**Background**
Firms that fit out server and network cabinets need to feed eight pieces of equipment from one mains socket. They want a 19-inch rack power strip with eight earthed Schuko outlets in front and a fixed cord. Installers often fit it alone, above shoulder height.

We make electrical accessories. We have presses, moulding machines, sheet-metal work, welding, machining and an assembly and test line. Suppliers offer castings, extrusions, springs, plating, coating, circuit boards, cables and hardware.

**Goals**
- Eight CEE 7/3 outlets, 250 V, 16 A in total; any one may carry it all. A 16 A breaker protects the strip upstream.
- All eight take angled CEE 7/7 plugs together (body 36.5 mm, cord guard 13.5 mm), with no cord crossing a neighbour's plug. Europlugs fit too.
- A single probe or a 1 mm wire must not reach live metal.
- 20,000 a year, at a factory cost of 14 euros or less.

**Constraints**
- IEC 60297, 1U: 482.6 mm wide, 43.6 mm high, M6 holes at 465.1 mm centres and 15.875 mm pitch. Everything behind the rack's front face, except the cord, passes between posts 450 mm apart.
- At most 50 mm deep and 1.1 kg with cord.
- Cord 2 m, three cores of 1.5 mm², 8.5 mm across, with a CEE 7/7 plug. It withstands a 60 N pull.
- An outlet takes a 100 N push and a 60 N side pull; the front beside the outlets takes 75 N. A plug comes out below 54 N, and each pole holds a 3.8 mm gauge pin with at least 2 N.
- Earth makes at least 2 mm before the pins.
- At least 3 mm of clearance and creepage between live and earthed metal.
- Plastics that hold live parts are V0 and pass the ball test at 125 °C.
- Dry indoor use, IP20.

---

**What 1U leaves round a Schuko well**

The height is the tightest limit. I choose a well 38.5 mm across at its mouth. With 1.1 mm of plastic and 1.2 mm of housing on each side, that makes 43.1 mm of the 43.6 mm allowed. Only 0.25 mm a side is left for fit, so nothing else can pass beside a well at its widest point.

In depth, the well takes 17.5 mm and the pins another 19 mm, which leaves 13.5 mm of the 50 mm allowed. Whatever carries the current must fit close behind the pin tips.

**Why the outlets stand at 45 degrees**

An angled plug's cord leaves square to the line of its pins, and the earth contacts lie on that same axis. Their recesses, with walls, measure 49.4 mm from end to end.

With the pins in line along the strip, those 49.4 mm would lie across a channel 41.2 mm wide. With the pins across the strip, the cords would run into the neighbouring plugs. The recesses would also force a pitch of 49.4 mm, leaving about 15 mm at each end of a 425 mm housing for the cord joints.

At 45 degrees the recesses fall in the corners between wells, and a 44 mm pitch works. A cord then passes 44 × sin 45° = 31.1 mm from the next plug's centre. Taking off 18.25 mm of plug and 6.75 mm of cord guard leaves 6.1 mm.

**Bars, not wired outlets**

Bought outlet modules would save tooling, but 24 terminals would need wiring by hand. At 10 s each, that is 4 minutes of labour in a strip that may cost 14 euros.

Three brass bars run the whole row instead, with all contacts resistance-welded on. Copper would conduct better, but it is hard to resistance-weld and dearer. Each live bar is 5 × 1.5 mm, so 16 A gives 2.1 A/mm². Over 358 mm it has about 3 mΩ and loses 0.8 W at most.

The earth bar, 5 × 1.2 mm, lies on the housing's floor between and below the live bars, 4.1 mm from each. The strip comes out 44.4 mm deep.

**An open aluminium channel**

A 1 mm steel channel would weigh about 0.43 kg and take the strip past 1.1 kg. The 6063 extrusion weighs 0.21 kg and brings its own screw ports. A closed tube would need eight holes about 41 mm across in a 43.6 mm face, leaving strips of little more than 1 mm. So the front is open, and the plastic forms it.

The two ports do three jobs. They take the end screws, hooks on the outlet faces catch behind them, and slits in their fronts guide skirts on the faces, which tie the walls together. A 54 N pull puts 27 N on each hook; the bending in its 1.5 mm web is about 20 MPa, low for polycarbonate.

**Gripping the pins, with earth first**

Each pin enters a phosphor-bronze fork. Two leaves, 0.8 mm thick and standing on edge, run along the bar, which gives them length without depth. They are 1.8 mm apart at the pin when free. I estimate 12 N a leaf on a 4.8 mm pin and 8 N on a 3.8 mm gauge. At a friction of 0.13 the gauge is held with 2 × 8 × 0.13 = 2.1 N.

The earth clip is a bronze U across the earth bar, with noses about 29 mm apart for plug strips at 32 mm. The strips touch its lead-in when the plug's face is 41.1 mm forward of the housing's back. The pins cannot touch their forks until it is at 36.1 mm. Earth leads by about 5 mm.

**A shutter that needs two pins**

A sliding shutter could do this, but it needs guides and a spring beside it. A rotary one turns on a single pivot, which carries its spring too. Two pins press on opposite ramps and turn it; one pin only rocks it on a central keel, and its arm drops behind a step. The ramps slope at 34 degrees, so a pin slides on them up to a friction of tan 34° = 0.67, less what the keel's drag takes. They rise square to the line of the pins, so a Europlug's closer pins work too. Fences under the outlet face block a slanted wire.

**A row built in layers**

Each outlet is a face snapped on a carrier, with the shutter between them. The carrier insulates the live bars and stands on the housing's floor, so a push on a plug goes straight into metal. Both are polycarbonate V0, for the ball test.

An end panel at each end closes the front and insulates the steel ear. It holds no live part, so cheaper PC-ABS V0 will do. A tongue laps each seam by 1.4 mm, and crush ribs against the ears take up the row's length.

**Ears and cord**

The ears are 1.5 mm steel. A 100 N push on an end outlet puts 83 N on the nearer ear, 18.5 mm from its bend: 83 × 18.5 / (43.6 × 1.5² / 6) = 94 MPa, below the 140 MPa from which DC01 steel may yield. The cord leaves through a bought clamping bushing in one ear, in a hole with two flats that stop it turning.

**Processes at 20,000 a year**

This volume pays for moulds and progressive dies.
- Housing: extruded, sawn, drilled and powder coated, with the earth point masked. It has no closed hollow.
- Ears: one die, with an extra punch for the cord hole; then powder coated. Under the screw heads the coat would leave nothing that surely earths the ears, so it is masked at those four spots, and the final test measures the earth path from each ear to the plug.
- Faces and end panels: moulded with two slides each.
- Carriers and shutters: straight pull, with draft.
- Contacts and clips: stamped and formed.
- Bars: cropped from strip, and tinned after welding.
- Shutter springs: coiled from stainless wire. Label: die-cut polyester.

The cord set, bushing, screws, earth stud with its hardware, and heat-shrink sleeves are bought.

**Order of assembly**

1. Weld forks and clips to their bars.
2. Lay down the earth rail, drop the carriers over it, then lay in the live rails.
3. Add shutters and springs, and snap on the faces.
4. Fit cord and bushing to their ear. Solder three cores and the earth lead on the open bench, and shrink the sleeves.
5. Drop the inlet panel over the joints.
6. Clinch the earth stud into the housing, slide the row in from the cord end, and fasten the earth lead through the open front.
7. Fit the blank panel, the other ear and four screws. Test, then label.

**Check against the brief**

- Rack fit: missed. The slots take M6 at 465.1 mm, and the bushing's head, the widest point, is 219.5 mm from the centre against 225 mm, but the 5.5 mm left is too little for the cord to turn back in. Housing and ears are 43.6 mm high before coating, so they must be drawn lower by twice the coat's thickness.
- Depth: met as drawn, 44.5 mm with the label; with the cord moved as below, 49.4 mm, to be measured on the sample. Mass: met, about 0.9 kg of the 1.1 kg allowed.
- Fitting alone above the shoulder: not shown. The ears' slots are closed, so the strip must be held up until a screw is in; the ears need a way to hang on a screw set beforehand.
- Eight angled plugs: met, 6.1 mm between cord guard and neighbour.
- Cord, 2 m with its plug: met by the bought set.
- 16 A: not shown by the bars' 2.1 A/mm² alone; temperature rise to be tested at the forks, welds and lugs too, with all 16 A on one outlet.
- Earth first: met, about 5 mm against 2 mm.
- Clearance and creepage: met as drawn, 4.1 mm between live and earth bars against 3 mm. Where an earth clip runs 2.6 mm under a live bar and 2.7 mm beside a contact's root, unbroken plastic lies between. Soldered joints to be inspected.
- Withdrawal below 54 N: to be tested. The leaves and noses press with 60 N in all, so a friction of 0.45 gives 27 N. Gauge hold of 2 N: to be tested; the margin is thin, so the leaves must close further than 1.8 mm, as far as the withdrawal force allows.
- Single probe, 1 mm wire and Europlug: to be tested.
- 100 N push: met by working at the ear; the whole strip to be tested. Side pull, 75 N on the end panels and 60 N on the cord: to be tested.
- V0 and ball test: polycarbonate V0 is specified, its grade still to be picked; mouldings to be tested. IP20: to be tested with the finger probe.
- Cost: not costed; parts, labour and tooling must be added up against the 14 euros before release. Welded bars, four soldered joints, shared tooling and PC-ABS end panels serve it.

One weak spot can't stay. The cord leaves sideways with 5.5 mm before the line of the posts, so it must turn back sharply; at 8.5 mm across it would be crushed on the steel, which could bare a live core. It must leave through the housing's back, in a flatter bushing whose head stands out 5 mm at most: 44.4 + 5 = 49.4 mm, which leaves 0.6 mm for coat and tolerances. The row slides in over that hole, so the cord can't be in it before the row. The lugs, the way the row slides in and the moment of soldering must be reworked to suit, and tried in a sample housing.

Others stay open. The shutter needs up to 38 degrees and stops at 40, and a 19 mm pin ends 0.8 mm above the live bar; both gaps must be worked out with the tolerances of plug and mouldings. The slits cost the end screws about a fifth of their thread contact, so their tightening torque must be proved in the extrusion. Nothing inside can be serviced.

The model that follows still has the cord at the side, and that holds up its release.

design.py (build123d, millimetres) builds the pieces and their assembly, and ends with product, the parts list, where each made piece names the folder of its shop programs. Its other words: bodies: what moves as one, the first standing still; joins: how the copies of a body hold; joints: a tree, each at 0 in the pose drawn; flexible: thin and springy; stops: copies that meet at the end of a range; springs: their two ends; cables: drawn only; order: each copy with the way it comes from, and how far; show: about six seconds of the product at work; stands: false if it is held, hung or bolted down; mounted: what a wall, door or bench holds; yearly: how many are made in a year; spec: the ratings, loads, sizes and flows of such a product; tools: tool points with their payload.

FILE: design.py
"""19-inch 1U power strip: eight Schuko outlets, 250 V 16 A, fixed cord."""
from math import cos, radians, sin, tan

from build123d import *


# Pieces of the strip are built with x along it, y across it and z from its back to the outlets.
HEIGHT, DEPTH = 43.6, 44.4  # IEC 60297: a 1U panel is 44.45 - 0.8 high
DRAFT, WELL_DRAFT = 0.5, 0.8

# Housing
LENGTH, HOUSING_DEPTH = 425, 43.2
BACK_R, FRONT_R = 0.5, 0.9
GROOVE_Z, GROOVE_PITCH, GROOVE_R, GROOVE_DEPTH = 31.5, 2.8, 0.6, 0.25  # three on top; the same underneath
PORT_Y, PORT_Z = 18.7, DEPTH / 2
WALL, PORT_D, PORT_OUTSIDE, PORT_SLIT = 1.2, 2.3, 4.7, 1.5
STUD_D, STUD_LENGTH, STUD_X, STUD_Y = 4, 8, -202, 9  # earth stud in the back, under the label

# Ears: IEC 60297, 19 inch, 1U; the slots take M6 screws 465.1 apart
RACK_WIDTH, RACK_PITCH = 482.6, 15.875
SLOT_X, SLOT_LENGTH, SLOT_WIDTH = 229, 17.5, 7
EAR_T, EAR_BEND_R, EAR_TIP_R, EAR_BACK_R, SCREW_HOLE = 1.5, 1, 5, 1.5, 3.2
EAR_LINE = [(EAR_T / 2, 0), (EAR_T / 2, DEPTH - EAR_T / 2), ((RACK_WIDTH - LENGTH) / 2, DEPTH - EAR_T / 2)]

# Cord, strain relief and end screws
CORD_D, CORD_Z = 8.5, DEPTH / 2
BUSH_HOLE, BUSH_FLATS = 15.9, 14  # the bushing's panel hole
BUSH_D, BUSH_HEAD, KEEPER_WIDTH, KEEPER_BACK = 18, 5.5, 11.5, 7.5
SCREW_HEAD_D, SCREW_HEAD = 5.3, 2.2
SCREW_D, SCREW_LENGTH, BUSH_INSIDE, KEEPER_TOOTH = 2.9, 13, 7, 1.5

# Rating label
LABEL_X, LABEL_LENGTH, LABEL_HEIGHT, LABEL_T, LABEL_R = -183.5, 57, 41, 0.1, 1

# Outlets: CEE 7/3, turned so that angled plugs clear each other
OUTLETS, PITCH, SEAM, TURN = 8, 44, 0.1, 45
WELL_D, WELL_DEPTH, PIN_PITCH, PIN_HOLE = 38.5, 17.5, 19, 5.5
GUIDE_FLATS, GUIDE_SLOT, GUIDE_LEAD = 33, 5.4, 3
PIN = PIN_PITCH / 2 * cos(radians(TURN))  # a pin's offset along and across the strip
OUTLET_X = [(k - (OUTLETS - 1) / 2) * PITCH for k in range(OUTLETS)]

# Outlet face and end panels
PLASTIC, PANEL_T, THIN, WELL_WALL = 1.5, 1.8, 1.2, 1.1
PLAY, GAP, SLIDE_FIT = 0.2, 0.3, 0.4  # clearances; the last is between a moulding and the housing
PANEL_WIDTH, PANEL_Z, LAP = HEIGHT - 2 * WALL - SLIDE_FIT, DEPTH - PANEL_T, 1.4
FLOOR_Z = DEPTH - WELL_DEPTH
CUP_Z = FLOOR_Z - PLASTIC
CLIP_SLOT, CLIP_ROOM, CLIP_WINDOW, CLIP_LEAD = 4.1, 23.6, 3.4, 0.7
POST_X, POST_WIDTH, ROOT_R = 17.5, 3.4, 0.5
TAB_X, TAB_WIDTH, TAB_T, TAB_Z = 16.5, 7.6, 1.7, 10.2
BARB_WIDTH, BARB_HEIGHT, BARB_OUT, BARB_Z = 3.6, 2.4, 0.9, 12.5
HOOK_WIDTH, HOOK_T, HOOK_REACH, HOOK_PLAY = 11, 1.5, 3, 0.4
HOOK_Y, HOOK_Z = PORT_Y - PORT_OUTSIDE / 2 - HOOK_PLAY, PORT_Z - PORT_OUTSIDE / 2 - HOOK_PLAY
SKIRT_START, SKIRT_T, SKIRT_Z = 6.5, 1.4, 22.9
CRUSH, CRUSH_Y, CRUSH_LENGTH, CRUSH_FLANK = 0.6, 13, 4.6, 55
BLANK_LENGTH = (LENGTH - OUTLETS * PITCH) / 2 - CRUSH
BUSH_SLOT, RIB_DEPTH = 18.5, 6

# Bars, contacts and earth clips; a line is the middle of a formed strip
BAR_WIDTH, BAR_BEND_R, LIVE_T, EARTH_T = 5, 1.5, 1.5, 1.2
LUG_HEIGHT, LUG_HOLE, LUG_HOLE_Z = 14, 2, 11
LIVE_LENGTH, LIVE_Y, LIVE_Z, LIVE_LUG_X, EARTH_LUG_X = 358, 7.5, 5.6, 184, 193  # the live bars lie 4 from the earth bar
LIVE_LINE = [(-LIVE_LENGTH, LIVE_T / 2), (0, LIVE_T / 2), (0, LUG_HEIGHT)]
EARTH_LINE = [(EARTH_LUG_X, EARTH_T / 2), (EARTH_LUG_X, LUG_HEIGHT)]
CONTACT_T, CONTACT_WIDTH, CONTACT_BEND_R, CONTACT_Z = 0.8, 7, 1.6, LIVE_Z + LIVE_T
FORK_BACK, FORK_ROOT, FORK_KINK, FORK_SLOPE, FORK_TIP, FORK_PLAY = -26.5, -17.5, -14.5, -10, 3, 0.5  # along the bar, from the pin
ROOT_TOP, LEAF_FOOT, LEAF_TOP, LEAF_R, LEAF_ANGLE = 9.8, 2.8, 7.8, 2, 7  # the leaves close to 1.8: 8 N each on a pin of 3.8, 12 N on 4.8
ROOT_FOOT = CONTACT_T + CONTACT_BEND_R + LEAF_R
FLARE_WIDTH, FLARE_RISE, FLARE_LENGTH, FLARE_ANGLE = 5, 0.7, 1.5, 35
LEAF_Y = (CONTACT_WIDTH - CONTACT_T) / 2
ROOT_LINE = [(LEAF_Y, CONTACT_T / 2), (LEAF_Y, ROOT_TOP)]
LEAF_LINE = [(FORK_ROOT, LEAF_Y), (FORK_KINK, LEAF_Y), (FORK_TIP, LEAF_Y - (FORK_TIP - FORK_KINK) * tan(radians(LEAF_ANGLE)))]
FLARE_LINE = [(0, 0), (0, FLARE_RISE), (FLARE_LENGTH * sin(radians(FLARE_ANGLE)), FLARE_RISE + FLARE_LENGTH * cos(radians(FLARE_ANGLE)))]
CLIP_T, CLIP_WIDTH, CLIP_BEND_R, CLIP_LEG = 0.6, 3.5, 1.8, 20.3
CLIP_Z, CLIP_SPRUNG = WALL + EARTH_T, 0.5  # each leg is formed half a degree open: its tip still finds the window
CLIP_FLAT, CLIP_HEEL = 5.5, 0.1 - EARTH_T  # beside the earth bar each foot slopes down, and its heel stands on the housing's floor
# Foot, heel, knee, nose, lead-in, tip behind the well's wall; the noses are 29 apart: 6 N on a plug of 32
CLIP_LINE = [(CLIP_FLAT, CLIP_T / 2), (CLIP_LEG, CLIP_HEEL), (CLIP_LEG, 27.5), (14.5, 35.2), (17, 40), (19.5, 41.6)]

# Carrier
CARRIER_LENGTH, CARRIER_WIDTH, CORE_WIDTH, CHANNEL_WIDTH = PITCH - SEAM, 23.8, 3.2, CONTACT_WIDTH + 2 * PLAY
CARRIER_Z, CORE_Z, DECK_Z = LIVE_Z - PLASTIC, 15.4, 17.2
FLARE_ROOM_WIDTH, FLARE_ROOM_Z, PAD_LENGTH = 8.5, 14.5, 10
RAIL_Y, RAIL_LENGTH, RAIL_NOTCH, SADDLE_X = 9, 42, 7, 16
GATE_AT, GATE_PAD = (PIN, CARRIER_WIDTH / 2 + BARB_OUT, BARB_Z), 3

# Shutter: it turns about the outlet's axis; its x runs through the pin holes, and its ramps rise along y
SHUTTER_R, SHUTTER_HEIGHT, SHUTTER_TURN, ARM_ROOT, TOE, HEEL = 14, 4, 40, 4.4, 3, 4.4
RAMP_START, RAMP_END, RAMP_ANGLE, RAMP_LAND = 5.6, 12.6, 34, 0.5
HUB_T, KEEL_HEIGHT, PIVOT_D, NIB_X = 1.8, 2, 3, 2.9
FENCE_START, FENCE_STEP, FENCE_LEAD = 7.4, 25, 0.45
SHUTTER_Z = DECK_Z + KEEL_HEIGHT
STEP_Z = SHUTTER_Z - 1.15  # a plug tilted 5 degrees clears the step; one probe rocks the shutter 8.5, down to the deck
SPRING_R, SPRING_WIRE, SPRING_COILS, SPRING_PITCH, SPRING_LEG, SPRING_WOUND = 2, 0.5, 4.75, 0.7, 4.2, 36
SPRING_Z, SPRING_RISE = SHUTTER_Z + HUB_T + SPRING_WIRE / 2, SPRING_COILS * SPRING_PITCH
SPRING_OUTSIDE = SPRING_R + SPRING_WIRE / 2

# Supply plug: CEE 7/7, angled
PLUG_D, PLUG_BODY, PLUG_TOP, PLUG_SPINE, PLUG_CORD_Z = 36.5, 18, 36, 15, 29
PLUG_NOSE, PLUG_NECK, GUARD_RIBS, GUARD_PITCH, GUARD_D = 24, 22, 3, 7, 13.5
PLUG_PIN_D, PLUG_PIN_LENGTH, PLUG_FLATS, PLUG_KEY, PLUG_EARTH, PLUG_EARTH_T = 4.8, 19, 32, 3.5, 32, 0.6
GRIP_LENGTH, GRIP_Y, GRIP_Z = 17, 8, 23
PLUG_END = PLUG_NECK + GUARD_RIBS * GUARD_PITCH
PLUG_AT, PLUG_TILT = (-196, 75), 17

# Earthing hardware and cores
WASHER_D, WASHER_T, RING_D, RING_T, RING_LENGTH, RING_HOLE = 8, 0.5, 8, 0.8, 15, 4.3
BARREL_D, BARREL_LENGTH, BARREL_Z, NUT_FLATS, NUT_HEIGHT = 3.8, 7, 2, 7, 3.2
CORE_D, SLEEVE_GRIP, SLEEVE_NECK = 3, 10, 3

UP = (Align.CENTER, Align.CENTER, Align.MIN)
DOWN = (Align.CENTER, Align.CENTER, Align.MAX)


def level(z, turn=0):
    return Plane.XY.offset(z).rotated((0, 0, turn))


def both_sides(y, x=0):
    """Two places, the second half a turn round the outlet's axis."""
    return Locations(Pos(x, y), Pos(-x, -y) * Rot(Z=180))


def edges_at(builder, axis, z):
    return builder.edges().filter_by(axis).filter_by_position(Axis.Z, z - 0.01, z + 0.01)


def formed_strip(line, radius, thickness, width):
    """Strip bent along a centre line in the xz plane."""
    with BuildPart() as strip:
        with BuildSketch(Plane.XZ):
            with BuildLine():
                FilletPolyline(*line, radius=radius + thickness / 2)
            trace(line_width=thickness)
        extrude(amount=width / 2, both=True)
    return strip.part


def u_line(half):
    return [(-x, z) for x, z in reversed(half)] + half


def housing_section():
    with BuildSketch() as section:
        Rectangle(HEIGHT, HOUSING_DEPTH, align=(Align.CENTER, Align.MIN))
        fillet(section.vertices().group_by(Axis.Y)[-1], FRONT_R)
        fillet(section.vertices().group_by(Axis.Y)[0], BACK_R)
        with Locations((0, WALL)):
            RectangleRounded(HEIGHT - 2 * WALL, 2 * HOUSING_DEPTH, 0.2, align=(Align.CENTER, Align.MIN), mode=Mode.SUBTRACT)
        with Locations((0, PORT_Z)), both_sides(0, PORT_Y):
            RectangleRounded(PORT_OUTSIDE, PORT_OUTSIDE, ROOT_R)
            Rectangle(HEIGHT / 2 - PORT_Y, PORT_OUTSIDE, align=(Align.MIN, Align.CENTER))
        with Locations((PORT_Y, PORT_Z), (-PORT_Y, PORT_Z)):  # the screw ports open to the front, for the faces' skirts
            Circle(PORT_D / 2, mode=Mode.SUBTRACT)
            Rectangle(PORT_SLIT, PORT_OUTSIDE, align=(Align.CENTER, Align.MIN), mode=Mode.SUBTRACT)
        fillet([v for v in section.vertices() if abs(abs(v.X) - HEIGHT / 2 + WALL) < 0.01 and abs(v.Y - PORT_Z) < PORT_OUTSIDE], ROOT_R)
        fillet([v for v in section.vertices() if abs(abs(abs(v.X) - PORT_Y) - PORT_SLIT / 2) < 0.01], 0.2)
        fillet([v for v in section.vertices().group_by(Axis.Y)[-1] if abs(v.X) < HEIGHT / 2 - WALL + 0.01], 0.2)
        with Locations((0, GROOVE_Z)), GridLocations(HEIGHT + 2 * (GROOVE_R - GROOVE_DEPTH), GROOVE_PITCH, 2, 3):
            Circle(GROOVE_R, mode=Mode.SUBTRACT)
    return section.sketch


def make_housing():
    with BuildPart() as housing:
        with BuildSketch(Plane.YZ):
            add(housing_section())
        extrude(amount=LENGTH / 2, both=True)
        with Locations((STUD_X, STUD_Y)):
            Hole(STUD_D / 2)
    return housing.part


def make_plain_ear():
    """The far ear has no hole for a cord"""
    with BuildPart() as ear:
        add(formed_strip(EAR_LINE, EAR_BEND_R, EAR_T, HEIGHT))
        fillet(ear.edges().filter_by(Axis.Z).group_by(Axis.X)[-1], EAR_TIP_R)
        fillet(ear.edges().filter_by(Axis.X).group_by(Axis.Z)[0], EAR_BACK_R)
        with BuildSketch(level(DEPTH)):
            with Locations((SLOT_X - LENGTH / 2, 0)), GridLocations(0, RACK_PITCH, 1, 3):
                SlotOverall(SLOT_LENGTH, SLOT_WIDTH)
        extrude(amount=-EAR_T, mode=Mode.SUBTRACT)
        with BuildSketch(Plane.YZ):
            with Locations((-PORT_Y, PORT_Z), (PORT_Y, PORT_Z)):
                Circle(SCREW_HOLE / 2)
        extrude(amount=EAR_T, mode=Mode.SUBTRACT)
    return ear.part


def bush_hole(play=0):
    with BuildSketch() as hole:
        Circle(BUSH_HOLE / 2 - play)
        Rectangle(BUSH_HOLE, BUSH_FLATS - 2 * play, mode=Mode.INTERSECT)
    return hole.sketch


def make_cord_ear():
    with BuildPart() as ear:
        add(make_plain_ear())
        with BuildSketch(Plane.YZ), Locations((0, CORD_Z)):
            add(bush_hole())
        extrude(amount=EAR_T, mode=Mode.SUBTRACT)
    return ear.part


def make_label():
    with BuildPart() as label:
        with BuildSketch():
            RectangleRounded(LABEL_LENGTH, LABEL_HEIGHT, LABEL_R)
        extrude(amount=LABEL_T)
    return label.part


def tongue(x):
    """It reaches under the next panel, and shuts the seam at x."""
    with BuildPart() as lap:
        with BuildSketch(Plane.XZ), Locations((x, PANEL_Z)):
            Polygon((-LAP, 0), (-LAP, -PLASTIC), (LAP, -PLASTIC), (LAP, -2 * PLAY), (LAP - PLAY, -PLAY), (0, -PLAY), (0, 0), align=None)
        extrude(amount=PANEL_WIDTH / 2, both=True)
    return lap.part


def well(wall, top, bottom):
    """The plug's well with its two recesses for the earth clip, grown by wall."""
    with BuildPart() as room:
        with Locations((0, 0, top)):
            Cone(WELL_D / 2 + wall - (top - bottom) * tan(radians(WELL_DRAFT)), WELL_D / 2 + wall, top - bottom, align=DOWN)
        if not wall:
            fillet(room.edges().sort_by(Axis.Z)[0], ROOT_R)
        with BuildSketch(level(top, TURN)):
            Rectangle(CLIP_SLOT + 0.5 + 2 * wall, 2 * (CLIP_ROOM + wall))
        extrude(amount=bottom - top, taper=WELL_DRAFT)
    return room.part


def swept(grow, behind, bottom, taper):
    """The room that one arm of the shutter turns in, from the well's floor down; grown by behind at the toe, and by grow elsewhere."""
    depth, radius = CUP_Z - bottom, SHUTTER_R + 2 * PLAY + grow
    lean = depth * tan(radians(taper))
    with BuildPart() as room:
        with Locations((0, 0, CUP_Z)):
            Cone(radius - lean, radius, depth, align=DOWN)
            Cone(FENCE_START + lean, FENCE_START, depth, align=DOWN, mode=Mode.SUBTRACT)
        for turn, y in ((TURN, PITCH / 2 - TOE - SEAM - behind), (TURN + SHUTTER_TURN, HEEL + grow - PITCH / 2)):
            with BuildSketch(level(CUP_Z, turn)), Locations((PITCH / 2, y)):
                Rectangle(PITCH, PITCH)
            extrude(amount=-depth, taper=taper, mode=Mode.INTERSECT)
    return room.part


def snap_window(reach):
    """The window that a barb of the carrier catches in, on the +y side."""
    with BuildPart() as window, Locations((TAB_X, CARRIER_WIDTH / 2, BARB_Z - GAP)):
        Box(BARB_WIDTH + 2 * GAP, reach, BARB_HEIGHT + GAP, align=(Align.CENTER, Align.MIN, Align.MIN))
    return window.part


def hook_throats(length, *spans):
    """Grooves along the outside of the hooks, each from one height to another."""
    with BuildPart() as throats:
        with BuildSketch(Plane.YZ):
            for low, high in spans:
                with Locations((0, (low + high) / 2)), both_sides(0, HOOK_Y + HOOK_REACH):
                    RectangleRounded(2 * HOOK_REACH, high - low, ROOT_R)
                    Rectangle(HOOK_REACH, high - low, align=(Align.MIN, Align.CENTER))
        extrude(amount=length / 2, both=True)
    return throats.part


def make_outlet_face():
    with BuildPart() as face:
        with Locations((0, 0, PANEL_Z)):
            Box(PITCH, PANEL_WIDTH, PANEL_T, align=UP)
        add(tongue(PITCH / 2))
        add(well(WELL_WALL, PANEL_Z, CUP_Z))
        # Skirts run in the ports' slits and tie the housing's two walls together
        end = PITCH / 2 - LAP - PLAY
        with BuildSketch(level(PANEL_Z)), GridLocations(end + SKIRT_START, 2 * PORT_Y, 2, 2):
            Rectangle(end - SKIRT_START, SKIRT_T)
        extrude(amount=SKIRT_Z - PANEL_Z, taper=DRAFT)
        # Snap tabs
        with BuildSketch(level(PANEL_Z)), both_sides((CARRIER_WIDTH + TAB_T) / 2 - SEAM, TAB_X):
            Rectangle(TAB_WIDTH, TAB_T)
        extrude(amount=TAB_Z - PANEL_Z, taper=DRAFT)
        with both_sides(0):
            add(snap_window(2 * TAB_T), mode=Mode.SUBTRACT)
        add(well(0, DEPTH, FLOOR_Z), mode=Mode.SUBTRACT)
        # Guide ribs: two pairs, each with a slot for the plug's key
        rib = (WELL_D - GUIDE_FLATS) / 2 + 0.3
        with BuildSketch(level(FLOOR_Z, TURN)), GridLocations(GUIDE_FLATS + rib, GUIDE_SLOT + PLASTIC, 2, 2):
            Rectangle(rib, PLASTIC)
        extrude(amount=WELL_DEPTH - 1, taper=DRAFT)
        with Locations((0, 0, DEPTH)):  # their lead-in
            Cone(GUIDE_FLATS / 2, WELL_D / 2 - SEAM, GUIDE_LEAD, align=DOWN, mode=Mode.SUBTRACT)
        with Locations((PIN, PIN, FLOOR_Z), (-PIN, -PIN, FLOOR_Z)):
            CounterSinkHole(PIN_HOLE / 2, PIN_HOLE / 2 + 0.5, PLASTIC, 90)
        # Windows for the earth clip: a funnel leads each tip in, and the outer edge backs the leg
        edge = CLIP_LEG + CLIP_T / 2
        with BuildSketch(Plane.XZ.rotated((0, 0, -TURN))):
            Polygon((edge - CLIP_WINDOW, CUP_Z), (edge, CUP_Z), (edge, CUP_Z + CLIP_LEAD), (edge + PLAY, FLOOR_Z), (edge - CLIP_WINDOW, FLOOR_Z), align=None)
            mirror(about=Plane.YZ)
        extrude(amount=CLIP_SLOT / 2, both=True, mode=Mode.SUBTRACT)
        with BuildSketch(level(CUP_Z + CLIP_LEAD, TURN)), both_sides(edge):
            Rectangle(CLIP_SLOT, CLIP_WINDOW / 2, align=(Align.CENTER, Align.MAX))
        extrude(amount=-CLIP_LEAD, taper=-45, mode=Mode.SUBTRACT)
        # Posts hold each live bar down, and the root of its contact
        for x, z in ((POST_X, CONTACT_Z), (-POST_X, CONTACT_Z + CONTACT_T)):
            with BuildSketch(level(CUP_Z)), both_sides(PIN, x):
                Rectangle(PLASTIC, POST_WIDTH)
            extrude(amount=z + GAP - CUP_Z, taper=DRAFT)
        # A fence round each arm of the shutter stops a slanted wire; it reaches below the toe of a rocked ramp
        with both_sides(0):
            add(swept(THIN, PANEL_T, DECK_Z + PLAY, DRAFT) - swept(0, 0, DECK_Z, -DRAFT))
        with Locations((0, 0, STEP_Z + PLAY)), both_sides(PIN + CHANNEL_WIDTH / 2 - PLAY):  # it steps over the carrier's outer wall
            Box(FENCE_STEP, PITCH, PLASTIC, align=(Align.CENTER, Align.MIN, Align.MAX), mode=Mode.SUBTRACT)
        # Hooks reach behind the housing's screw ports and take the pull of a plug
        with BuildSketch(level(CUP_Z)), both_sides(HOOK_Y - HOOK_T):
            Rectangle(HOOK_WIDTH, HOOK_T + HOOK_REACH, align=(Align.CENTER, Align.MIN))
        extrude(amount=HOOK_Z - PANEL_T - CUP_Z, taper=DRAFT)
        add(hook_throats(HOOK_WIDTH, (HOOK_Z, CUP_Z)), mode=Mode.SUBTRACT)
    return face.part

def make_carrier():
    with BuildPart() as carrier:
        for end in (CUP_Z, CARRIER_Z):
            with BuildSketch(level(BARB_Z)):
                Rectangle(CARRIER_LENGTH, CARRIER_WIDTH)
                with both_sides(PIN, PIN):  # the wall steps out round the flares
                    Rectangle(PAD_LENGTH, FLARE_ROOM_WIDTH + 2 * PLASTIC)
            extrude(amount=end - BARB_Z, taper=DRAFT)
        with BuildSketch(level(DECK_Z)):
            Rectangle(2 * PITCH, 2 * PIN)
        extrude(amount=CUP_Z - DECK_Z, mode=Mode.SUBTRACT)
        # Channels for the bars and contacts; their walls keep the leaves from being overbent
        with BuildSketch(level(LIVE_Z)), both_sides(PIN):
            Rectangle(2 * PITCH, CHANNEL_WIDTH)
        extrude(amount=CUP_Z - LIVE_Z, taper=-DRAFT, mode=Mode.SUBTRACT)
        with BuildSketch(level(FLARE_ROOM_Z)), both_sides(PIN, PIN):
            Rectangle(2 * (FORK_TIP + FORK_PLAY), FLARE_ROOM_WIDTH)
        extrude(amount=CUP_Z - FLARE_ROOM_Z, taper=-DRAFT, mode=Mode.SUBTRACT)
        # Two ribs beside each bar place the contact's root
        reach = FORK_PLAY + THIN / 2
        with BuildSketch(level(LIVE_Z)), both_sides(LIVE_Y - BAR_WIDTH / 2 - PLAY, PIN), Locations((FORK_BACK - reach, 0), (FORK_ROOT + reach, 0)):
            Rectangle(THIN, PLASTIC + 2 * GAP, align=(Align.CENTER, Align.MAX))
        extrude(amount=LIVE_T + LEAF_FOOT - GAP, taper=DRAFT)
        # The walls are cut down to take and place the face's fences, and to the deck under the closed shutter: a rocked arm catches behind that step
        with both_sides(0):
            add(swept(THIN + FENCE_LEAD, PANEL_T + FENCE_LEAD, STEP_Z, 3), mode=Mode.SUBTRACT)
        with BuildSketch(level(DECK_Z, TURN)), both_sides(HEEL + GAP):
            Rectangle(SHUTTER_R + THIN, HEEL + GAP, align=(Align.MIN, Align.MAX))
        extrude(amount=STEP_Z - DECK_Z, mode=Mode.SUBTRACT)
        # The shutter's pivot, and its closed stops, which also take the spring's fixed leg
        with BuildSketch(level(DECK_Z, TURN)):
            Circle(PIVOT_D / 2)
            with both_sides(-TOE, SPRING_OUTSIDE - SEAM / 2):
                Rectangle(RAMP_START - SPRING_OUTSIDE, THIN + PLAY, align=(Align.MIN, Align.MAX))
        extrude(amount=CUP_Z - SEAM - DECK_Z, taper=DRAFT)
        # The middle is cored out from behind
        with BuildSketch(level(CARRIER_Z)):
            Rectangle(2 * PITCH, CORE_WIDTH)
        extrude(amount=CORE_Z - CARRIER_Z, taper=DRAFT, mode=Mode.SUBTRACT)
        fillet(edges_at(carrier, Axis.X, CORE_Z), ROOT_R)
        # Rails stand on the housing's floor, notched for the earth clip; two saddles hold the earth bar down
        with BuildSketch(level(CARRIER_Z)):
            with both_sides(RAIL_Y):
                Rectangle(RAIL_LENGTH, PLASTIC)
            with both_sides(0, SADDLE_X):
                Rectangle(PLASTIC, 2 * RAIL_Y)
        extrude(amount=WALL - CARRIER_Z, taper=DRAFT)
        with BuildSketch(level(CARRIER_Z)), both_sides(0, SADDLE_X):
            Rectangle(PLASTIC, CORE_WIDTH + THIN)
        extrude(amount=CORE_Z + GAP - CARRIER_Z, taper=-DRAFT)
        with Locations((0, 0, CLIP_Z + CLIP_T + SEAM)), both_sides(RAIL_Y, -RAIL_Y):
            Box(RAIL_NOTCH, 2 * PLASTIC, CARRIER_Z, align=DOWN, mode=Mode.SUBTRACT)
        with Locations((0, 0, CLIP_Z + SEAM)):
            Box(PITCH, BAR_WIDTH + 2 * PLAY, CARRIER_Z, align=DOWN, mode=Mode.SUBTRACT)
        # Barbs for the face's tabs
        for side in (1, -1):
            with BuildSketch(Plane.YZ.offset(side * TAB_X)):
                root, tip = side * (CARRIER_WIDTH / 2 - PLAY), side * (CARRIER_WIDTH / 2 + BARB_OUT)
                Polygon((root, BARB_Z), (tip, BARB_Z), (tip, BARB_Z + 0.5), (root, BARB_Z + BARB_HEIGHT), align=None)
            extrude(amount=BARB_WIDTH / 2, both=True)
        with Locations(GATE_AT):  # a pad for the gate, whose vestige touches nothing here
            Box(GATE_PAD, BARB_OUT, PLASTIC, align=(Align.CENTER, Align.MAX, Align.CENTER))
    return carrier.part


def ramp_core():
    """The hollow behind the ramp on the +x side."""
    high = SHUTTER_HEIGHT - PLASTIC
    with BuildPart() as core:
        with BuildSketch(Plane.YZ.offset(RAMP_START)), Locations((HEEL - THIN, 0)):
            Polygon((-high / tan(radians(RAMP_ANGLE)), 0), (0, 0), (0, high), align=None)
        extrude(amount=RAMP_END - RAMP_START - PLASTIC)
    return core.part


def make_shutter():
    """Both ramps rise square to the line of the pins, so pins of any spacing meet them at one height."""
    run = (SHUTTER_HEIGHT - RAMP_LAND) / tan(radians(RAMP_ANGLE))
    with BuildPart() as shutter:
        with BuildSketch():
            with both_sides(-TOE, ARM_ROOT):
                Rectangle(SHUTTER_R, TOE + HEEL, align=(Align.MIN, Align.MIN))
            with both_sides(-TOE, NIB_X):  # the spring's leg bears on either nib
                Rectangle(ARM_ROOT, TOE - SPRING_OUTSIDE, align=(Align.MIN, Align.MIN))
            Circle(SHUTTER_R, mode=Mode.INTERSECT)
        extrude(amount=SHUTTER_HEIGHT, taper=DRAFT)
        # A ramp under each pin hole, between two rims
        for turn in (0, 180):
            with BuildSketch(Plane.YZ.rotated((0, 0, turn)).offset(RAMP_START)), Locations((-TOE, 0)):
                Polygon((0, RAMP_LAND), (run, SHUTTER_HEIGHT), (0, SHUTTER_HEIGHT), align=None)
            extrude(amount=RAMP_END - RAMP_START, mode=Mode.SUBTRACT)
        with both_sides(0):
            add(ramp_core(), mode=Mode.SUBTRACT)
        # The hub turns and rocks on its keel, round the pivot
        with BuildSketch():
            Rectangle(2 * RAMP_START, 2 * TOE)
        extrude(amount=HUB_T, taper=DRAFT)
        Box(THIN, 2 * TOE, KEEL_HEIGHT, align=DOWN)
        Cone(PIVOT_D / 2 + SEAM, PIVOT_D / 2 + GAP + SEAM / 2, HUB_T, align=UP, mode=Mode.SUBTRACT)
        Cylinder(PIVOT_D / 2 + SEAM, KEEL_HEIGHT, align=DOWN, mode=Mode.SUBTRACT)
    return shutter.part


def make_shutter_spring():
    """Left-hand torsion spring; its coils are drawn as one ring"""
    with BuildPart() as spring:
        with Locations((0, 0, -SPRING_WIRE / 2)):
            Cylinder(SPRING_OUTSIDE + 0.01, SPRING_RISE + SPRING_WIRE, align=UP)
            Cylinder(SPRING_R - SPRING_WIRE / 2 - 0.01, SPRING_RISE + SPRING_WIRE, align=UP, mode=Mode.SUBTRACT)
        with Locations(Location((0, -SPRING_R, 0), (0, 90, 0)), Location((SPRING_R, 0, SPRING_RISE), (90, 0, 0))):
            Cylinder(SPRING_WIRE / 2, SPRING_LEG, align=UP)
    return spring.part


def end_panel():
    """Its end wall, at +x, insulates the ear; two webs grip the screw ports from both sides."""
    web = BLANK_LENGTH - LAP - PLAY
    with BuildPart() as panel:
        with BuildSketch(level(PANEL_Z)), Locations((BLANK_LENGTH / 2 - web / 2, 0)):
            Rectangle(web, 2 * (HOOK_Y + HOOK_REACH))
        extrude(amount=HOOK_Z - PLASTIC - PANEL_Z, taper=DRAFT)
        with BuildSketch(level(PANEL_Z)), Locations((BLANK_LENGTH / 2, 0)):
            Rectangle(PANEL_T, 2 * HOOK_Y, align=(Align.MAX, Align.CENTER))
        extrude(amount=WALL + PLAY - PANEL_Z, taper=DRAFT)
        with BuildSketch(level(PANEL_Z)), Locations((BLANK_LENGTH / 2 - PANEL_T, 0)):
            Rectangle(BLANK_LENGTH, 2 * (HOOK_Y - PLASTIC), align=(Align.MAX, Align.CENTER))
        extrude(amount=WALL - PANEL_Z, taper=-DRAFT, mode=Mode.SUBTRACT)
        port_top = PORT_Z + PORT_OUTSIDE / 2 + SEAM
        add(hook_throats(BLANK_LENGTH, (HOOK_Z, port_top), (port_top + PLASTIC, PANEL_Z)), mode=Mode.SUBTRACT)
        with BuildSketch(level(PANEL_Z)), Locations((BLANK_LENGTH / 2 - web, 0)):  # a rib ties the webs
            Rectangle(THIN, 2 * HOOK_Y - PLASTIC, align=(Align.MIN, Align.CENTER))
        extrude(amount=-RIB_DEPTH, taper=DRAFT)
        with Locations((0, 0, PANEL_Z)):
            Box(BLANK_LENGTH, PANEL_WIDTH, PANEL_T, align=UP)
        # The ear bears on two crush ribs, which take up the tolerance of the row's length
        with BuildSketch(level(DEPTH)), Locations((BLANK_LENGTH / 2 - PLAY, 0)), GridLocations(0, 2 * CRUSH_Y, 1, 2):
            Trapezoid(PLASTIC, CRUSH + PLAY, CRUSH_FLANK, align=(Align.CENTER, Align.MIN), rotation=-90)
        extrude(amount=-CRUSH_LENGTH)
    return panel.part


def make_blank_panel():
    with BuildPart() as blank:
        add(end_panel())
        add(tongue(BLANK_LENGTH / 2).rotate(Axis.Z, 180))
    return blank.part


def make_inlet_panel():
    """It covers the cord's joints, and drops over the bushing when they are made."""
    with BuildPart() as inlet:
        add(end_panel())
        with BuildSketch(level(CORD_Z + BUSH_SLOT / 2)), Locations((BLANK_LENGTH / 2, 0)):
            Rectangle(3 * PANEL_T, BUSH_SLOT)
        extrude(amount=-CORD_Z - BUSH_SLOT / 2, taper=-DRAFT, mode=Mode.SUBTRACT)
    return inlet.part


def bus_bar(line, thickness):
    """A flat bar, bent up at one end or both as a solder lug."""
    with BuildPart() as bar:
        add(formed_strip(line, BAR_BEND_R, thickness, BAR_WIDTH))
        with BuildSketch(Plane.YZ), Locations((0, LUG_HOLE_Z)):
            Circle(LUG_HOLE / 2)
        extrude(amount=LENGTH, both=True, mode=Mode.SUBTRACT)
    return bar.part


def make_live_bar():
    return bus_bar(LIVE_LINE, LIVE_T)


def make_earth_bar():
    return bus_bar(u_line(EARTH_LINE), EARTH_T)


def make_pin_contact():
    """A fork: its root is welded on the bar, and its two long leaves stand on edge either side of the pin."""
    with BuildPart() as contact:
        with Locations(Rot(X=-90)):
            add(formed_strip(LEAF_LINE, CONTACT_BEND_R, CONTACT_T, 2 * ROOT_TOP))
        with BuildSketch(Plane.XZ):  # the leaf's outline, with a radius under its root
            Polygon((FORK_ROOT, ROOT_FOOT - LEAF_R), (FORK_ROOT + LEAF_R, ROOT_FOOT), (FORK_SLOPE, ROOT_FOOT), (-FORK_TIP, LEAF_FOOT), (FORK_TIP + 1, LEAF_FOOT),
                    (FORK_TIP + 1, LEAF_TOP), (-FORK_TIP, LEAF_TOP), (FORK_SLOPE, ROOT_TOP), (FORK_ROOT, ROOT_TOP), align=None)
            with Locations((FORK_ROOT + LEAF_R, ROOT_FOOT - LEAF_R)):
                Circle(LEAF_R, mode=Mode.SUBTRACT)
        extrude(amount=CONTACT_WIDTH, both=True, mode=Mode.INTERSECT)
        with Locations(Location((0, LEAF_Y + FORK_KINK * tan(radians(LEAF_ANGLE)), LEAF_TOP), (0, 0, 90 - LEAF_ANGLE))):
            add(formed_strip(FLARE_LINE, CONTACT_BEND_R, CONTACT_T, FLARE_WIDTH))
        mirror(about=Plane.XZ)
        with Locations(Location(((FORK_BACK + FORK_ROOT) / 2, 0, 0), (0, 0, 90))):
            add(formed_strip(u_line(ROOT_LINE), CONTACT_BEND_R, CONTACT_T, FORK_ROOT - FORK_BACK))
    return contact.part


def make_earth_clip():
    return formed_strip(u_line(CLIP_LINE), CLIP_BEND_R, CLIP_T, CLIP_WIDTH)


# Bought parts


def make_end_screw():
    """ISO 14585 ST2.9 x 13, hexalobular T10."""
    with BuildPart() as screw:
        Cylinder(SCREW_HEAD_D / 2, SCREW_HEAD, align=UP)
        fillet(screw.edges().sort_by(Axis.Z)[-1], SCREW_HEAD * 0.6)
        with BuildSketch(level(SCREW_HEAD)):
            Circle(1.4)
            with PolarLocations(1.5, 6):
                Circle(0.5, mode=Mode.SUBTRACT)
        extrude(amount=-1.3, mode=Mode.SUBTRACT)
        Cylinder(SCREW_D / 2, SCREW_LENGTH, align=DOWN)
        chamfer(screw.edges().sort_by(Axis.Z)[0], 0.8)
    return screw.part


def whole_bushing():
    with BuildPart() as bushing:
        with BuildSketch():
            Circle(BUSH_D / 2)
            with Locations((0, BUSH_D - KEEPER_BACK)):
                Circle(BUSH_D, mode=Mode.INTERSECT)
        extrude(amount=BUSH_HEAD)
        fillet(bushing.edges().group_by(Axis.Z)[-1], 2)
        with BuildSketch():
            add(bush_hole(SEAM))
        extrude(amount=-EAR_T - PLAY)
        with Locations((0, 0, -EAR_T - PLAY)):  # the barb behind the ear
            Cone(BUSH_FLATS / 2 - 0.5, BUSH_HOLE / 2 + 0.4, BUSH_INSIDE - PLAY, align=DOWN)
        Hole(CORD_D / 2)
    return bushing.part


def keeper_room(gap):
    with BuildPart() as room, Locations((0, -CORD_D / 3)):
        Box(KEEPER_WIDTH + 2 * gap, BUSH_D, 4 * BUSH_D, align=(Align.CENTER, Align.MAX, Align.CENTER))
    return room.part


def make_bushing_body():
    with BuildPart() as body:
        add(whole_bushing())
        add(keeper_room(PLAY), mode=Mode.SUBTRACT)
    return body.part


def make_bushing_keeper():
    with BuildPart() as keeper:
        add(whole_bushing())
        add(keeper_room(0), mode=Mode.INTERSECT)
        with Locations((0, -CORD_D / 2, -EAR_T)):  # the tooth that pinches the sheath
            Cylinder(KEEPER_TOOTH, CORD_D / 2, rotation=(0, 90, 0))
    return keeper.part


def make_plug():
    neck_z = 2 * PLUG_CORD_Z - PLUG_TOP
    with BuildPart() as plug:
        with BuildSketch(Plane.XZ):  # spine
            Polygon((-PLUG_D / 2 + 2, PLUG_BODY), (PLUG_D / 2 - 2, PLUG_BODY), (PLUG_D / 2, neck_z), (PLUG_NECK, neck_z),
                    (PLUG_NECK, PLUG_TOP), (0, PLUG_TOP), (-PLUG_D / 2, PLUG_NOSE), align=None)
        extrude(amount=PLUG_SPINE / 2, both=True)
        fillet(plug.edges().filter_by_position(Axis.Z, neck_z + 0.5, PLUG_TOP), 1.5)
        with BuildSketch(Plane.XZ):  # body and shoulder
            Polygon((0, 0), (PLUG_D / 2, 0), (PLUG_D / 2, PLUG_BODY + 3), (PLUG_SPINE / 2 - 1, PLUG_CORD_Z), (0, PLUG_CORD_Z), align=None)
        revolve()
        with BuildSketch():
            with both_sides(PLUG_FLATS / 2), GridLocations(PLUG_D / 2 + PLUG_KEY, 0, 2, 1):  # flats beside the two keys
                Rectangle(PLUG_D / 2, PLUG_D / 2, align=(Align.CENTER, Align.MIN))
            with both_sides(0, PLUG_EARTH / 2 - PLUG_EARTH_T):  # grooves for the earth strips
                Rectangle(PLUG_D / 2, 5, align=(Align.MIN, Align.CENTER))
        extrude(amount=PLUG_BODY, mode=Mode.SUBTRACT)
        with BuildSketch(Plane.YZ):  # finger grips
            Polygon((GRIP_Y, GRIP_Z), (PLUG_D / 2, PLUG_BODY), (PLUG_D / 2, PLUG_TOP), (GRIP_Y, PLUG_TOP), align=None)
            mirror(about=Plane.YZ)
        extrude(amount=GRIP_LENGTH / 2, both=True, mode=Mode.SUBTRACT)
        with Locations((10, 0)):  # takes the earth pin of a CEE 7/5 socket
            Cylinder(2.6, 15, align=UP, mode=Mode.SUBTRACT)
        with Locations(Location((PLUG_NECK, 0, PLUG_CORD_Z), (0, 90, 0))):  # ribbed cord guard
            Cylinder(CORD_D / 2 + 0.8, PLUG_END - PLUG_NECK, align=UP)
            for k in range(GUARD_RIBS):
                with Locations((0, 0, (k + 1) * GUARD_PITCH)):
                    Cone((GUARD_D - k) / 2, (GUARD_D - k - 0.8) / 2, GUARD_PITCH - 2, align=DOWN)
    return plug.part


def make_plug_pin():
    with BuildPart() as pin:
        Cylinder(PLUG_PIN_D / 2, PLUG_PIN_LENGTH, align=DOWN)
        fillet(pin.edges().sort_by(Axis.Z)[0], 2.2)
    return pin.part


def make_plug_earth_strip():
    with BuildPart() as strip:
        Box(PLUG_EARTH_T, 4.4, PLUG_BODY, align=(Align.MAX, Align.CENTER, Align.MIN))
    return strip.part


def make_earth_stud():
    """Self-clinching stud; its flush head and clinching ribs are left off"""
    with BuildPart() as stud:
        Cylinder(STUD_D / 2, STUD_LENGTH, align=UP)
        chamfer(stud.edges().sort_by(Axis.Z)[-1], 0.45)
    return stud.part


def make_toothed_washer():
    with BuildPart() as washer:
        with BuildSketch():
            Circle(WASHER_D / 2)
            Circle(RING_HOLE / 2, mode=Mode.SUBTRACT)
            with PolarLocations(WASHER_D / 2, 8):
                Rectangle(1.8, 1, mode=Mode.SUBTRACT)
        extrude(amount=WASHER_T)
    return washer.part


def make_ring_terminal():
    with BuildPart() as ring:
        with BuildSketch():
            Circle(RING_D / 2)
            Rectangle(RING_LENGTH, 3, align=(Align.MAX, Align.CENTER))
            Circle(RING_HOLE / 2, mode=Mode.SUBTRACT)
        extrude(amount=RING_T)
        with Locations(Plane.YZ * Pos(0, BARREL_Z, -RING_LENGTH)):  # crimp barrel
            Cylinder(BARREL_D / 2, BARREL_LENGTH, align=UP)
            Cylinder(BARREL_D / 4, BARREL_LENGTH, align=UP, mode=Mode.SUBTRACT)
    return ring.part


def make_earth_nut():
    with BuildPart() as nut:
        with BuildSketch():
            RegularPolygon(NUT_FLATS / 2, 6, major_radius=False)
            Circle(STUD_D / 2, mode=Mode.SUBTRACT)
        extrude(amount=NUT_HEIGHT)
    return nut.part


def make_joint_sleeve():
    """Heat-shrink tube over a lug and its core; the solder and the core's bared end are left off"""
    with BuildPart() as sleeve:
        with BuildSketch(level(LUG_HEIGHT)) as flat:
            RectangleRounded(CORE_D + 1, BAR_WIDTH + 1, 1)
        with BuildSketch(level(LUG_HEIGHT + SLEEVE_NECK)):
            RectangleRounded(CORE_D + 0.8, CORE_D + 0.8, CORE_D / 2)
        loft()
        extrude(Pos(0, 0, LUG_HEIGHT) * flat.sketch_local, -SLEEVE_GRIP)
        with Locations((0, 0, LUG_HEIGHT)):
            Box(LIVE_T - 0.08, BAR_WIDTH - 0.08, SLEEVE_GRIP, align=DOWN, mode=Mode.SUBTRACT)
            Cylinder(CORE_D / 2, SLEEVE_NECK, align=UP, mode=Mode.SUBTRACT)
    return sleeve.part


STRIP = Location((0, 0, HEIGHT / 2), (-90, 0, 0))
OUTLET = [STRIP * Pos(x, 0) for x in OUTLET_X]
ENDS = [STRIP, STRIP * Rot(Z=180)]
BUSHING = STRIP * Plane.YZ.location * Pos(0, CORD_Z, LENGTH / 2 + EAR_T)
STUD = STRIP * Location((STUD_X, STUD_Y, 0), (0, 0, 90))
LINE, NEUTRAL = (STRIP * Pos(LIVE_LUG_X, y, LIVE_Z) for y in (-LIVE_Y, LIVE_Y))
EARTH = STRIP * Pos(0, 0, WALL)
SPRING = Location((0, 0, SPRING_Z), (0, 0, TURN))
PLUG = Location((*PLUG_AT, 0), (0, PLUG_TILT, 0)) * Pos(0, 0, PLUG_PIN_LENGTH + 0.2)

if __name__ == "__main__":
    face, carrier, shutter, spring = make_outlet_face(), make_carrier(), make_shutter(), make_shutter_spring()
    bar, contact, clip, sleeve = make_live_bar(), make_pin_contact(), make_earth_clip(), make_joint_sleeve()
    screw, pin, earth_strip = make_end_screw(), make_plug_pin(), make_plug_earth_strip()
    assembly = Compound(children=[
        STRIP * make_housing(),  # Housing-1
        ENDS[0] * Pos(LENGTH / 2, 0) * make_cord_ear(),  # Cord ear-1
        ENDS[1] * Pos(LENGTH / 2, 0) * make_plain_ear(),  # Plain ear-1
        *[end * Location((LENGTH / 2 + EAR_T, y, PORT_Z), (0, 90, 0)) * screw for end in ENDS for y in (-PORT_Y, PORT_Y)],  # End screw
        STRIP * Pos(LABEL_X, 0, -LABEL_T) * make_label(),  # Label-1
        ENDS[0] * Pos((LENGTH - BLANK_LENGTH) / 2 - CRUSH, 0) * make_inlet_panel(),  # Inlet panel-1
        ENDS[1] * Pos((LENGTH - BLANK_LENGTH) / 2 - CRUSH, 0) * make_blank_panel(),  # Blank panel-1
        *[at * face for at in OUTLET],  # Outlet face
        *[at * carrier for at in OUTLET],  # Carrier
        *[at * Location((0, 0, SHUTTER_Z), (0, 0, TURN)) * shutter for at in OUTLET],  # Shutter
        *[at * SPRING * spring for at in OUTLET],  # Shutter spring
        *[at * bar for at in (LINE, NEUTRAL)],  # Live bar
        EARTH * make_earth_bar(),  # Earth bar-1
        *[at * Rot(Z=turn) * Pos(PIN, PIN, CONTACT_Z) * contact for turn in (180, 0) for at in OUTLET],  # Pin contact
        *[at * Location((0, 0, CLIP_Z), (0, 0, -TURN)) * clip for at in OUTLET],  # Earth clip
        *[at * sleeve for at in (LINE, NEUTRAL)],  # Joint sleeve
        STUD * make_earth_stud(),  # Earth stud-1
        STUD * Pos(0, 0, WALL) * make_toothed_washer(),  # Toothed washer-1
        STUD * Pos(0, 0, WALL + WASHER_T) * make_ring_terminal(),  # Ring terminal-1
        STUD * Pos(0, 0, WALL + WASHER_T + RING_T) * make_earth_nut(),  # Earth nut-1
        BUSHING * make_bushing_body(),  # Strain relief bushing-1
        BUSHING * make_bushing_keeper(),  # Strain relief keeper-1
        PLUG * make_plug(),  # Plug-1
        *[PLUG * Pos(0, y) * pin for y in (-PIN_PITCH / 2, PIN_PITCH / 2)],  # Plug pin
        *[PLUG * Rot(Z=turn) * Pos(PLUG_EARTH / 2, 0) * earth_strip for turn in (0, 180)],  # Plug earth strip
    ])


def point(place, *xyz):
    return tuple((place * Pos(*xyz)).position)


def cable(d, finish, points, start, end):
    """A cable through points, leaving along start and arriving along end."""
    ways = [Vector(start), *(Vector(b) - Vector(a) for a, b in zip(points, points[2:])), Vector(end)]
    return {"d": d, "finish": finish, "through": [["frame", p, tuple(w.normalized())] for p, w in zip(points, ways)]}


def copies(name, numbers=range(1, OUTLETS + 1)):
    return [f"{name}-{n}" for n in numbers]


HANK = [(250, 28, 21), (269, 70, 15), (268, 141, 10), (249, 196, 6), (216, 212, 4.5), (183, 190, 4.5), (146, 163, 4.5), (94, 137, 4.5), (59, 122, 4.5),
        (3, 119, 4.5), (-55, 116, 5), (-98, 116, 4.5), (-112, 92, 4.5), (-85, 68, 4.5), (-30, 64, 7), (14, 80, 22), (59, 108, 12.5), (94, 110, 25),
        (120, 141, 24), (163, 169, 28), (183, 172, 26), (192, 157, 23), (186, 134, 19), (165, 112, 14), (127, 95, 17), (59, 113, 4.5), (7, 89, 16),
        (-46, 75, 9), (-78, 88, 6), (-89, 112, 14), (-68, 151, 9), (-13, 138, 15), (59, 117, 12.5), (111, 176, 18), (153, 208, 20), (183, 203, 19),
        (199, 173, 16), (199, 138, 10), (178, 104, 4.5), (120, 91, 6), (59, 104, 4.5), (10, 85, 5), (-46, 95, 12), (-95, 76, 18)]
TIE_X = 59
TIE = [(TIE_X, y, z) for y, z in ((127, 4.5), (119, 17), (106, 17), (99, 4.5), (104, 0), (122, 0), (127, 4.5))]
CORD_END = point(BUSHING, 0, 0, -EAR_T - BUSH_INSIDE)
# The cores arch from the bushing to their lugs, and the earth lead from the bar's far lug to the stud
LIVE_LOOP = [(199, 4.5, 25), (193, 7.5, 31), (186, LIVE_Y, 29)]
EARTH_LOOP = [(200, 0, 26), (198, 0, 35), (189, 0, 38), (182, 0, 33), (186, 0, 26), (192, 0, 21)]
LEAD_LOOP = [(-194, -2, 22), (-199, -8, 22), (-202, -12, 14), (-202, -11.5, 7)]
EARTH_COLOUR = "#9ac02a plastic"  # green and yellow stripes
SHUTTERS = [f"shutter {n}" for n in range(1, OUTLETS + 1)]
LINE_CONTACTS, NEUTRAL_CONTACTS = copies("Pin contact"), copies("Pin contact", range(OUTLETS + 1, 2 * OUTLETS + 1))
WELDED = {"line rail": ("Live bar-1", LINE_CONTACTS), "neutral rail": ("Live bar-2", NEUTRAL_CONTACTS), "earth rail": ("Earth bar-1", copies("Earth clip"))}
CORD_SET = "cord set H05VV-F 3G1.5, 2 m, moulded angled Schuko plug CEE 7/7, 250 V 16 A"
STRAIN_RELIEF = "strain relief bushing with cord clamp, nylon, for 8.5 mm cord, panel hole 15.9 x 14"


def put(names, way, travel):
    return {"put": names, "from": way, "travel": travel}


FRONT, BACK, RIGHT, LEFT, ABOVE, BELOW = (0, 1, 0), (0, -1, 0), (1, 0, 0), (-1, 0, 0), (0, 0, 1), (0, 0, -1)

product = {
    "name": "19-inch 1U power strip, 8 Schuko outlets",
    "yearly": 20000,
    "pieces": {
        "Housing": {"folder": "housing", "material": "aluminium 6063-T6", "finish": "#303034 paint"},
        "Cord ear": {"folder": "cord_ear", "material": "steel DC01", "finish": "#262628 paint"},
        "Plain ear": {"folder": "plain_ear", "material": "steel DC01", "finish": "#262628 paint"},
        "Label": {"folder": "label", "material": "PET", "finish": "white plastic"},
        "Blank panel": {"folder": "blank_panel", "material": "PC-ABS V0", "finish": "black plastic"},
        "Inlet panel": {"folder": "inlet_panel", "material": "PC-ABS V0", "finish": "black plastic"},
        "Outlet face": {"folder": "outlet_face", "material": "PC V0", "finish": "black plastic"},
        "Carrier": {"folder": "carrier", "material": "PC V0", "finish": "black plastic"},
        "Shutter": {"folder": "shutter", "material": "PA6 V0", "finish": "#c0281e plastic"},
        "Shutter spring": {"folder": "shutter_spring", "material": "stainless spring steel 301", "finish": "steel"},
        "Live bar": {"folder": "live_bar", "material": "brass C260", "finish": "tin"},
        "Earth bar": {"folder": "earth_bar", "material": "brass C260", "finish": "tin"},
        "Pin contact": {"folder": "pin_contact", "material": "phosphor bronze", "finish": "tin", "flexible": True},
        "Earth clip": {"folder": "earth_clip", "material": "phosphor bronze", "finish": "tin", "flexible": True},
        "End screw": {"bought": "ISO 14585 ST2.9x13 hexalobular pan head tapping screw", "material": "steel", "finish": "blackened steel",
                      "threads": [{"male": True, "d": SCREW_D, "pitch": -1.1, "from": [0, 0, 0], "to": [0, 0, -SCREW_LENGTH]}]},
        "Earth stud": {"bought": "STUD M4x8"},
        "Toothed washer": {"bought": "toothed lock washer DIN 6797 A 4.3", "material": "spring steel", "finish": "zinc steel"},
        "Ring terminal": {"bought": "crimp ring terminal M4, 1.5 mm2, for the earth lead", "material": "copper", "finish": "tin"},
        "Earth nut": {"bought": "ISO4032 M4"},
        "Joint sleeve": {"bought": "heat-shrink tube 6.4/3.2, 600 V, flame-retardant", "material": "polyolefin", "finish": "black plastic"},
        "Strain relief bushing": {"bought": STRAIN_RELIEF, "material": "PA6", "finish": "black plastic"},
        "Strain relief keeper": {"bought": STRAIN_RELIEF, "material": "PA6", "finish": "black plastic"},
        "Plug": {"bought": CORD_SET, "material": "PVC", "finish": "black plastic", "grams": 290},  # the mass takes in the cord's
        "Plug pin": {"bought": CORD_SET, "material": "brass", "finish": "nickel"},
        "Plug earth strip": {"bought": CORD_SET, "material": "brass", "finish": "nickel"},
    },
    "bodies": {"frame": ["Housing-1"], **{name: [copy] for name, copy in zip(SHUTTERS, copies("Shutter"))}},
    "joins": [
        *[[spring, bar, "weld"] for bar, springs in WELDED.values() for spring in springs],  # resistance welds
        *[[face, carrier, "snap"] for face, carrier in zip(copies("Outlet face"), copies("Carrier"))],
        ["Earth stud-1", "Housing-1", "press"],  # clinched: the wall flows into a groove under its head
        ["Joint sleeve-1", "Live bar-1", "press"], ["Joint sleeve-2", "Live bar-2", "press"],  # shrunk on with hot air
        ["Strain relief bushing-1", "Cord ear-1", "snap"], ["Strain relief keeper-1", "Cord ear-1", "snap"],
        ["Label-1", "Housing-1", "glue"],  # self-adhesive
    ],
    # Two pins turn a shutter; under one probe it rocks on its keel instead and catches
    "joints": [{"name": name, "type": "hinge", "on": "frame", "moves": name, "at": point(at, 0, 0, SHUTTER_Z), "axis": FRONT, "range": [0, SHUTTER_TURN]}
               for name, at in zip(SHUTTERS, OUTLET)],
    "stops": [{"joint": name, "at": end, "between": [shutter, stop]} for end, piece in ((0, "Carrier"), (SHUTTER_TURN, "Outlet face"))
              for name, shutter, stop in zip(SHUTTERS, copies("Shutter"), copies(piece))],
    "springs": [{"copy": copy, "from": [name, point(at * SPRING, SPRING_LEG, -SPRING_R, 0)], "to": ["frame", point(at * SPRING, SPRING_R, -SPRING_LEG, SPRING_RISE)]}
                for copy, name, at in zip(copies("Shutter spring"), SHUTTERS, OUTLET)],
    "cables": [
        cable(CORD_D, "black plastic", [CORD_END, point(BUSHING, 0, 0, BUSH_HEAD + 2), *HANK, point(PLUG, PLUG_END, 0, PLUG_CORD_Z)], RIGHT,
              (-cos(radians(PLUG_TILT)), 0, sin(radians(PLUG_TILT)))),
        cable(1, "black plastic", TIE, ABOVE, ABOVE),
        # The earth core has most slack, and the earth lead bonds the housing. Each is hooked through its lug's hole and soldered
        *[cable(CORE_D, colour, [CORD_END, *(point(STRIP, x, side * y, z) for x, y, z in LIVE_LOOP), point(lug, 0, 0, LUG_HEIGHT)], LEFT, BACK)
          for colour, side, lug in (("brown plastic", -1, LINE), ("blue plastic", 1, NEUTRAL))],
        cable(CORE_D, EARTH_COLOUR, [CORD_END, *(point(STRIP, *p) for p in EARTH_LOOP), point(EARTH, EARTH_LUG_X, 0, LUG_HEIGHT)], LEFT, BACK),
        cable(CORE_D, EARTH_COLOUR, [point(EARTH, -EARTH_LUG_X, 0, LUG_HEIGHT), *(point(STRIP, *p) for p in LEAD_LOOP),
                                     point(STUD, -RING_LENGTH, 0, WALL + WASHER_T + BARREL_Z)], FRONT, BELOW),
    ],
    "order": [
        *[{"group": name, "steps": [{"put": [bar]}, put(springs, FRONT, 50)]} for name, (bar, springs) in WELDED.items()],
        {"group": "cord end", "steps": [{"put": ["Cord ear-1"]}, put(["Strain relief bushing-1", "Strain relief keeper-1"], RIGHT, 20)]},
        # The row is built up from the front on its earth rail, and wired on the bench
        {"group": "outlet row", "steps": [
            {"put": ["@earth rail"]},
            *[put([carrier], FRONT, 50) for carrier in copies("Carrier")],
            put(["@line rail"], FRONT, 45), put(["@neutral rail"], FRONT, 45),
            put(copies("Shutter"), FRONT, 30), put(copies("Shutter spring"), FRONT, 30),
            *[put([face], FRONT, 45) for face in copies("Outlet face")],
            # The sleeves are first threaded on the cores, which are then soldered
            put(["Joint sleeve-1", "Joint sleeve-2"], FRONT, 45),
            put(["Inlet panel-1"], FRONT, 50), put(["@cord end"], RIGHT, 20)]},
        {"put": ["Housing-1"]},
        put(["Earth stud-1"], BACK, 15),
        put(["@outlet row"], RIGHT, LENGTH),
        *[put([name], FRONT, 50) for name in ("Toothed washer-1", "Ring terminal-1", "Earth nut-1")],
        put(["Blank panel-1"], LEFT, 50), put(["Plain ear-1"], LEFT, 20),
        put(["End screw-1", "End screw-2"], RIGHT, 20), put(["End screw-3", "End screw-4"], LEFT, 20),
        put(["Label-1"], BACK, 10),
        # The plug is moulded on the cord, and comes with it when the bushing is fitted
        put(["Plug-1", "Plug pin-1", "Plug pin-2", "Plug earth strip-1", "Plug earth strip-2"], ABOVE, 60),
    ],
    "show": [*[{"move": {name: SHUTTER_TURN}, "seconds": 0.6} for name in SHUTTERS], {"move": {name: 0 for name in SHUTTERS}, "seconds": 1.2}],
    "stands": False, "mounted": ["Cord ear-1", "Plain ear-1"],
    "spec": {
        "volts": 250, "watts": 4000, "ip": 20, "grams": 900, "size": [RACK_WIDTH, None, None],
        "loads": [{"on": "Outlet face-4", "newtons": 54, "way": FRONT}, {"on": "Outlet face-5", "newtons": 100, "way": BACK},
                  {"on": "Outlet face-3", "newtons": 60, "way": BELOW}, {"on": "Blank panel-1", "newtons": 75, "way": BACK},
                  {"on": "Inlet panel-1", "newtons": 75, "way": BACK}, {"on": "Strain relief bushing-1", "newtons": 60, "way": RIGHT}],
        "mates": [["Plain ear-1", "rack 19 1U"], ["Outlet face-1", "CEE 7/3"], ["Plug-1", "CEE 7/7"]],
        "swap": {"pull": FRONT, "grip": "Cord ear-1", "tools": True},
        # 16 A is the total, and any one outlet may take it all
        "amps": {"Live bar-1": 16, "Live bar-2": 16, "Pin contact-1": 16},
        "live": {name: 250 for name in ["Live bar-1", "Live bar-2", *LINE_CONTACTS, *NEUTRAL_CONTACTS]},
    },
}
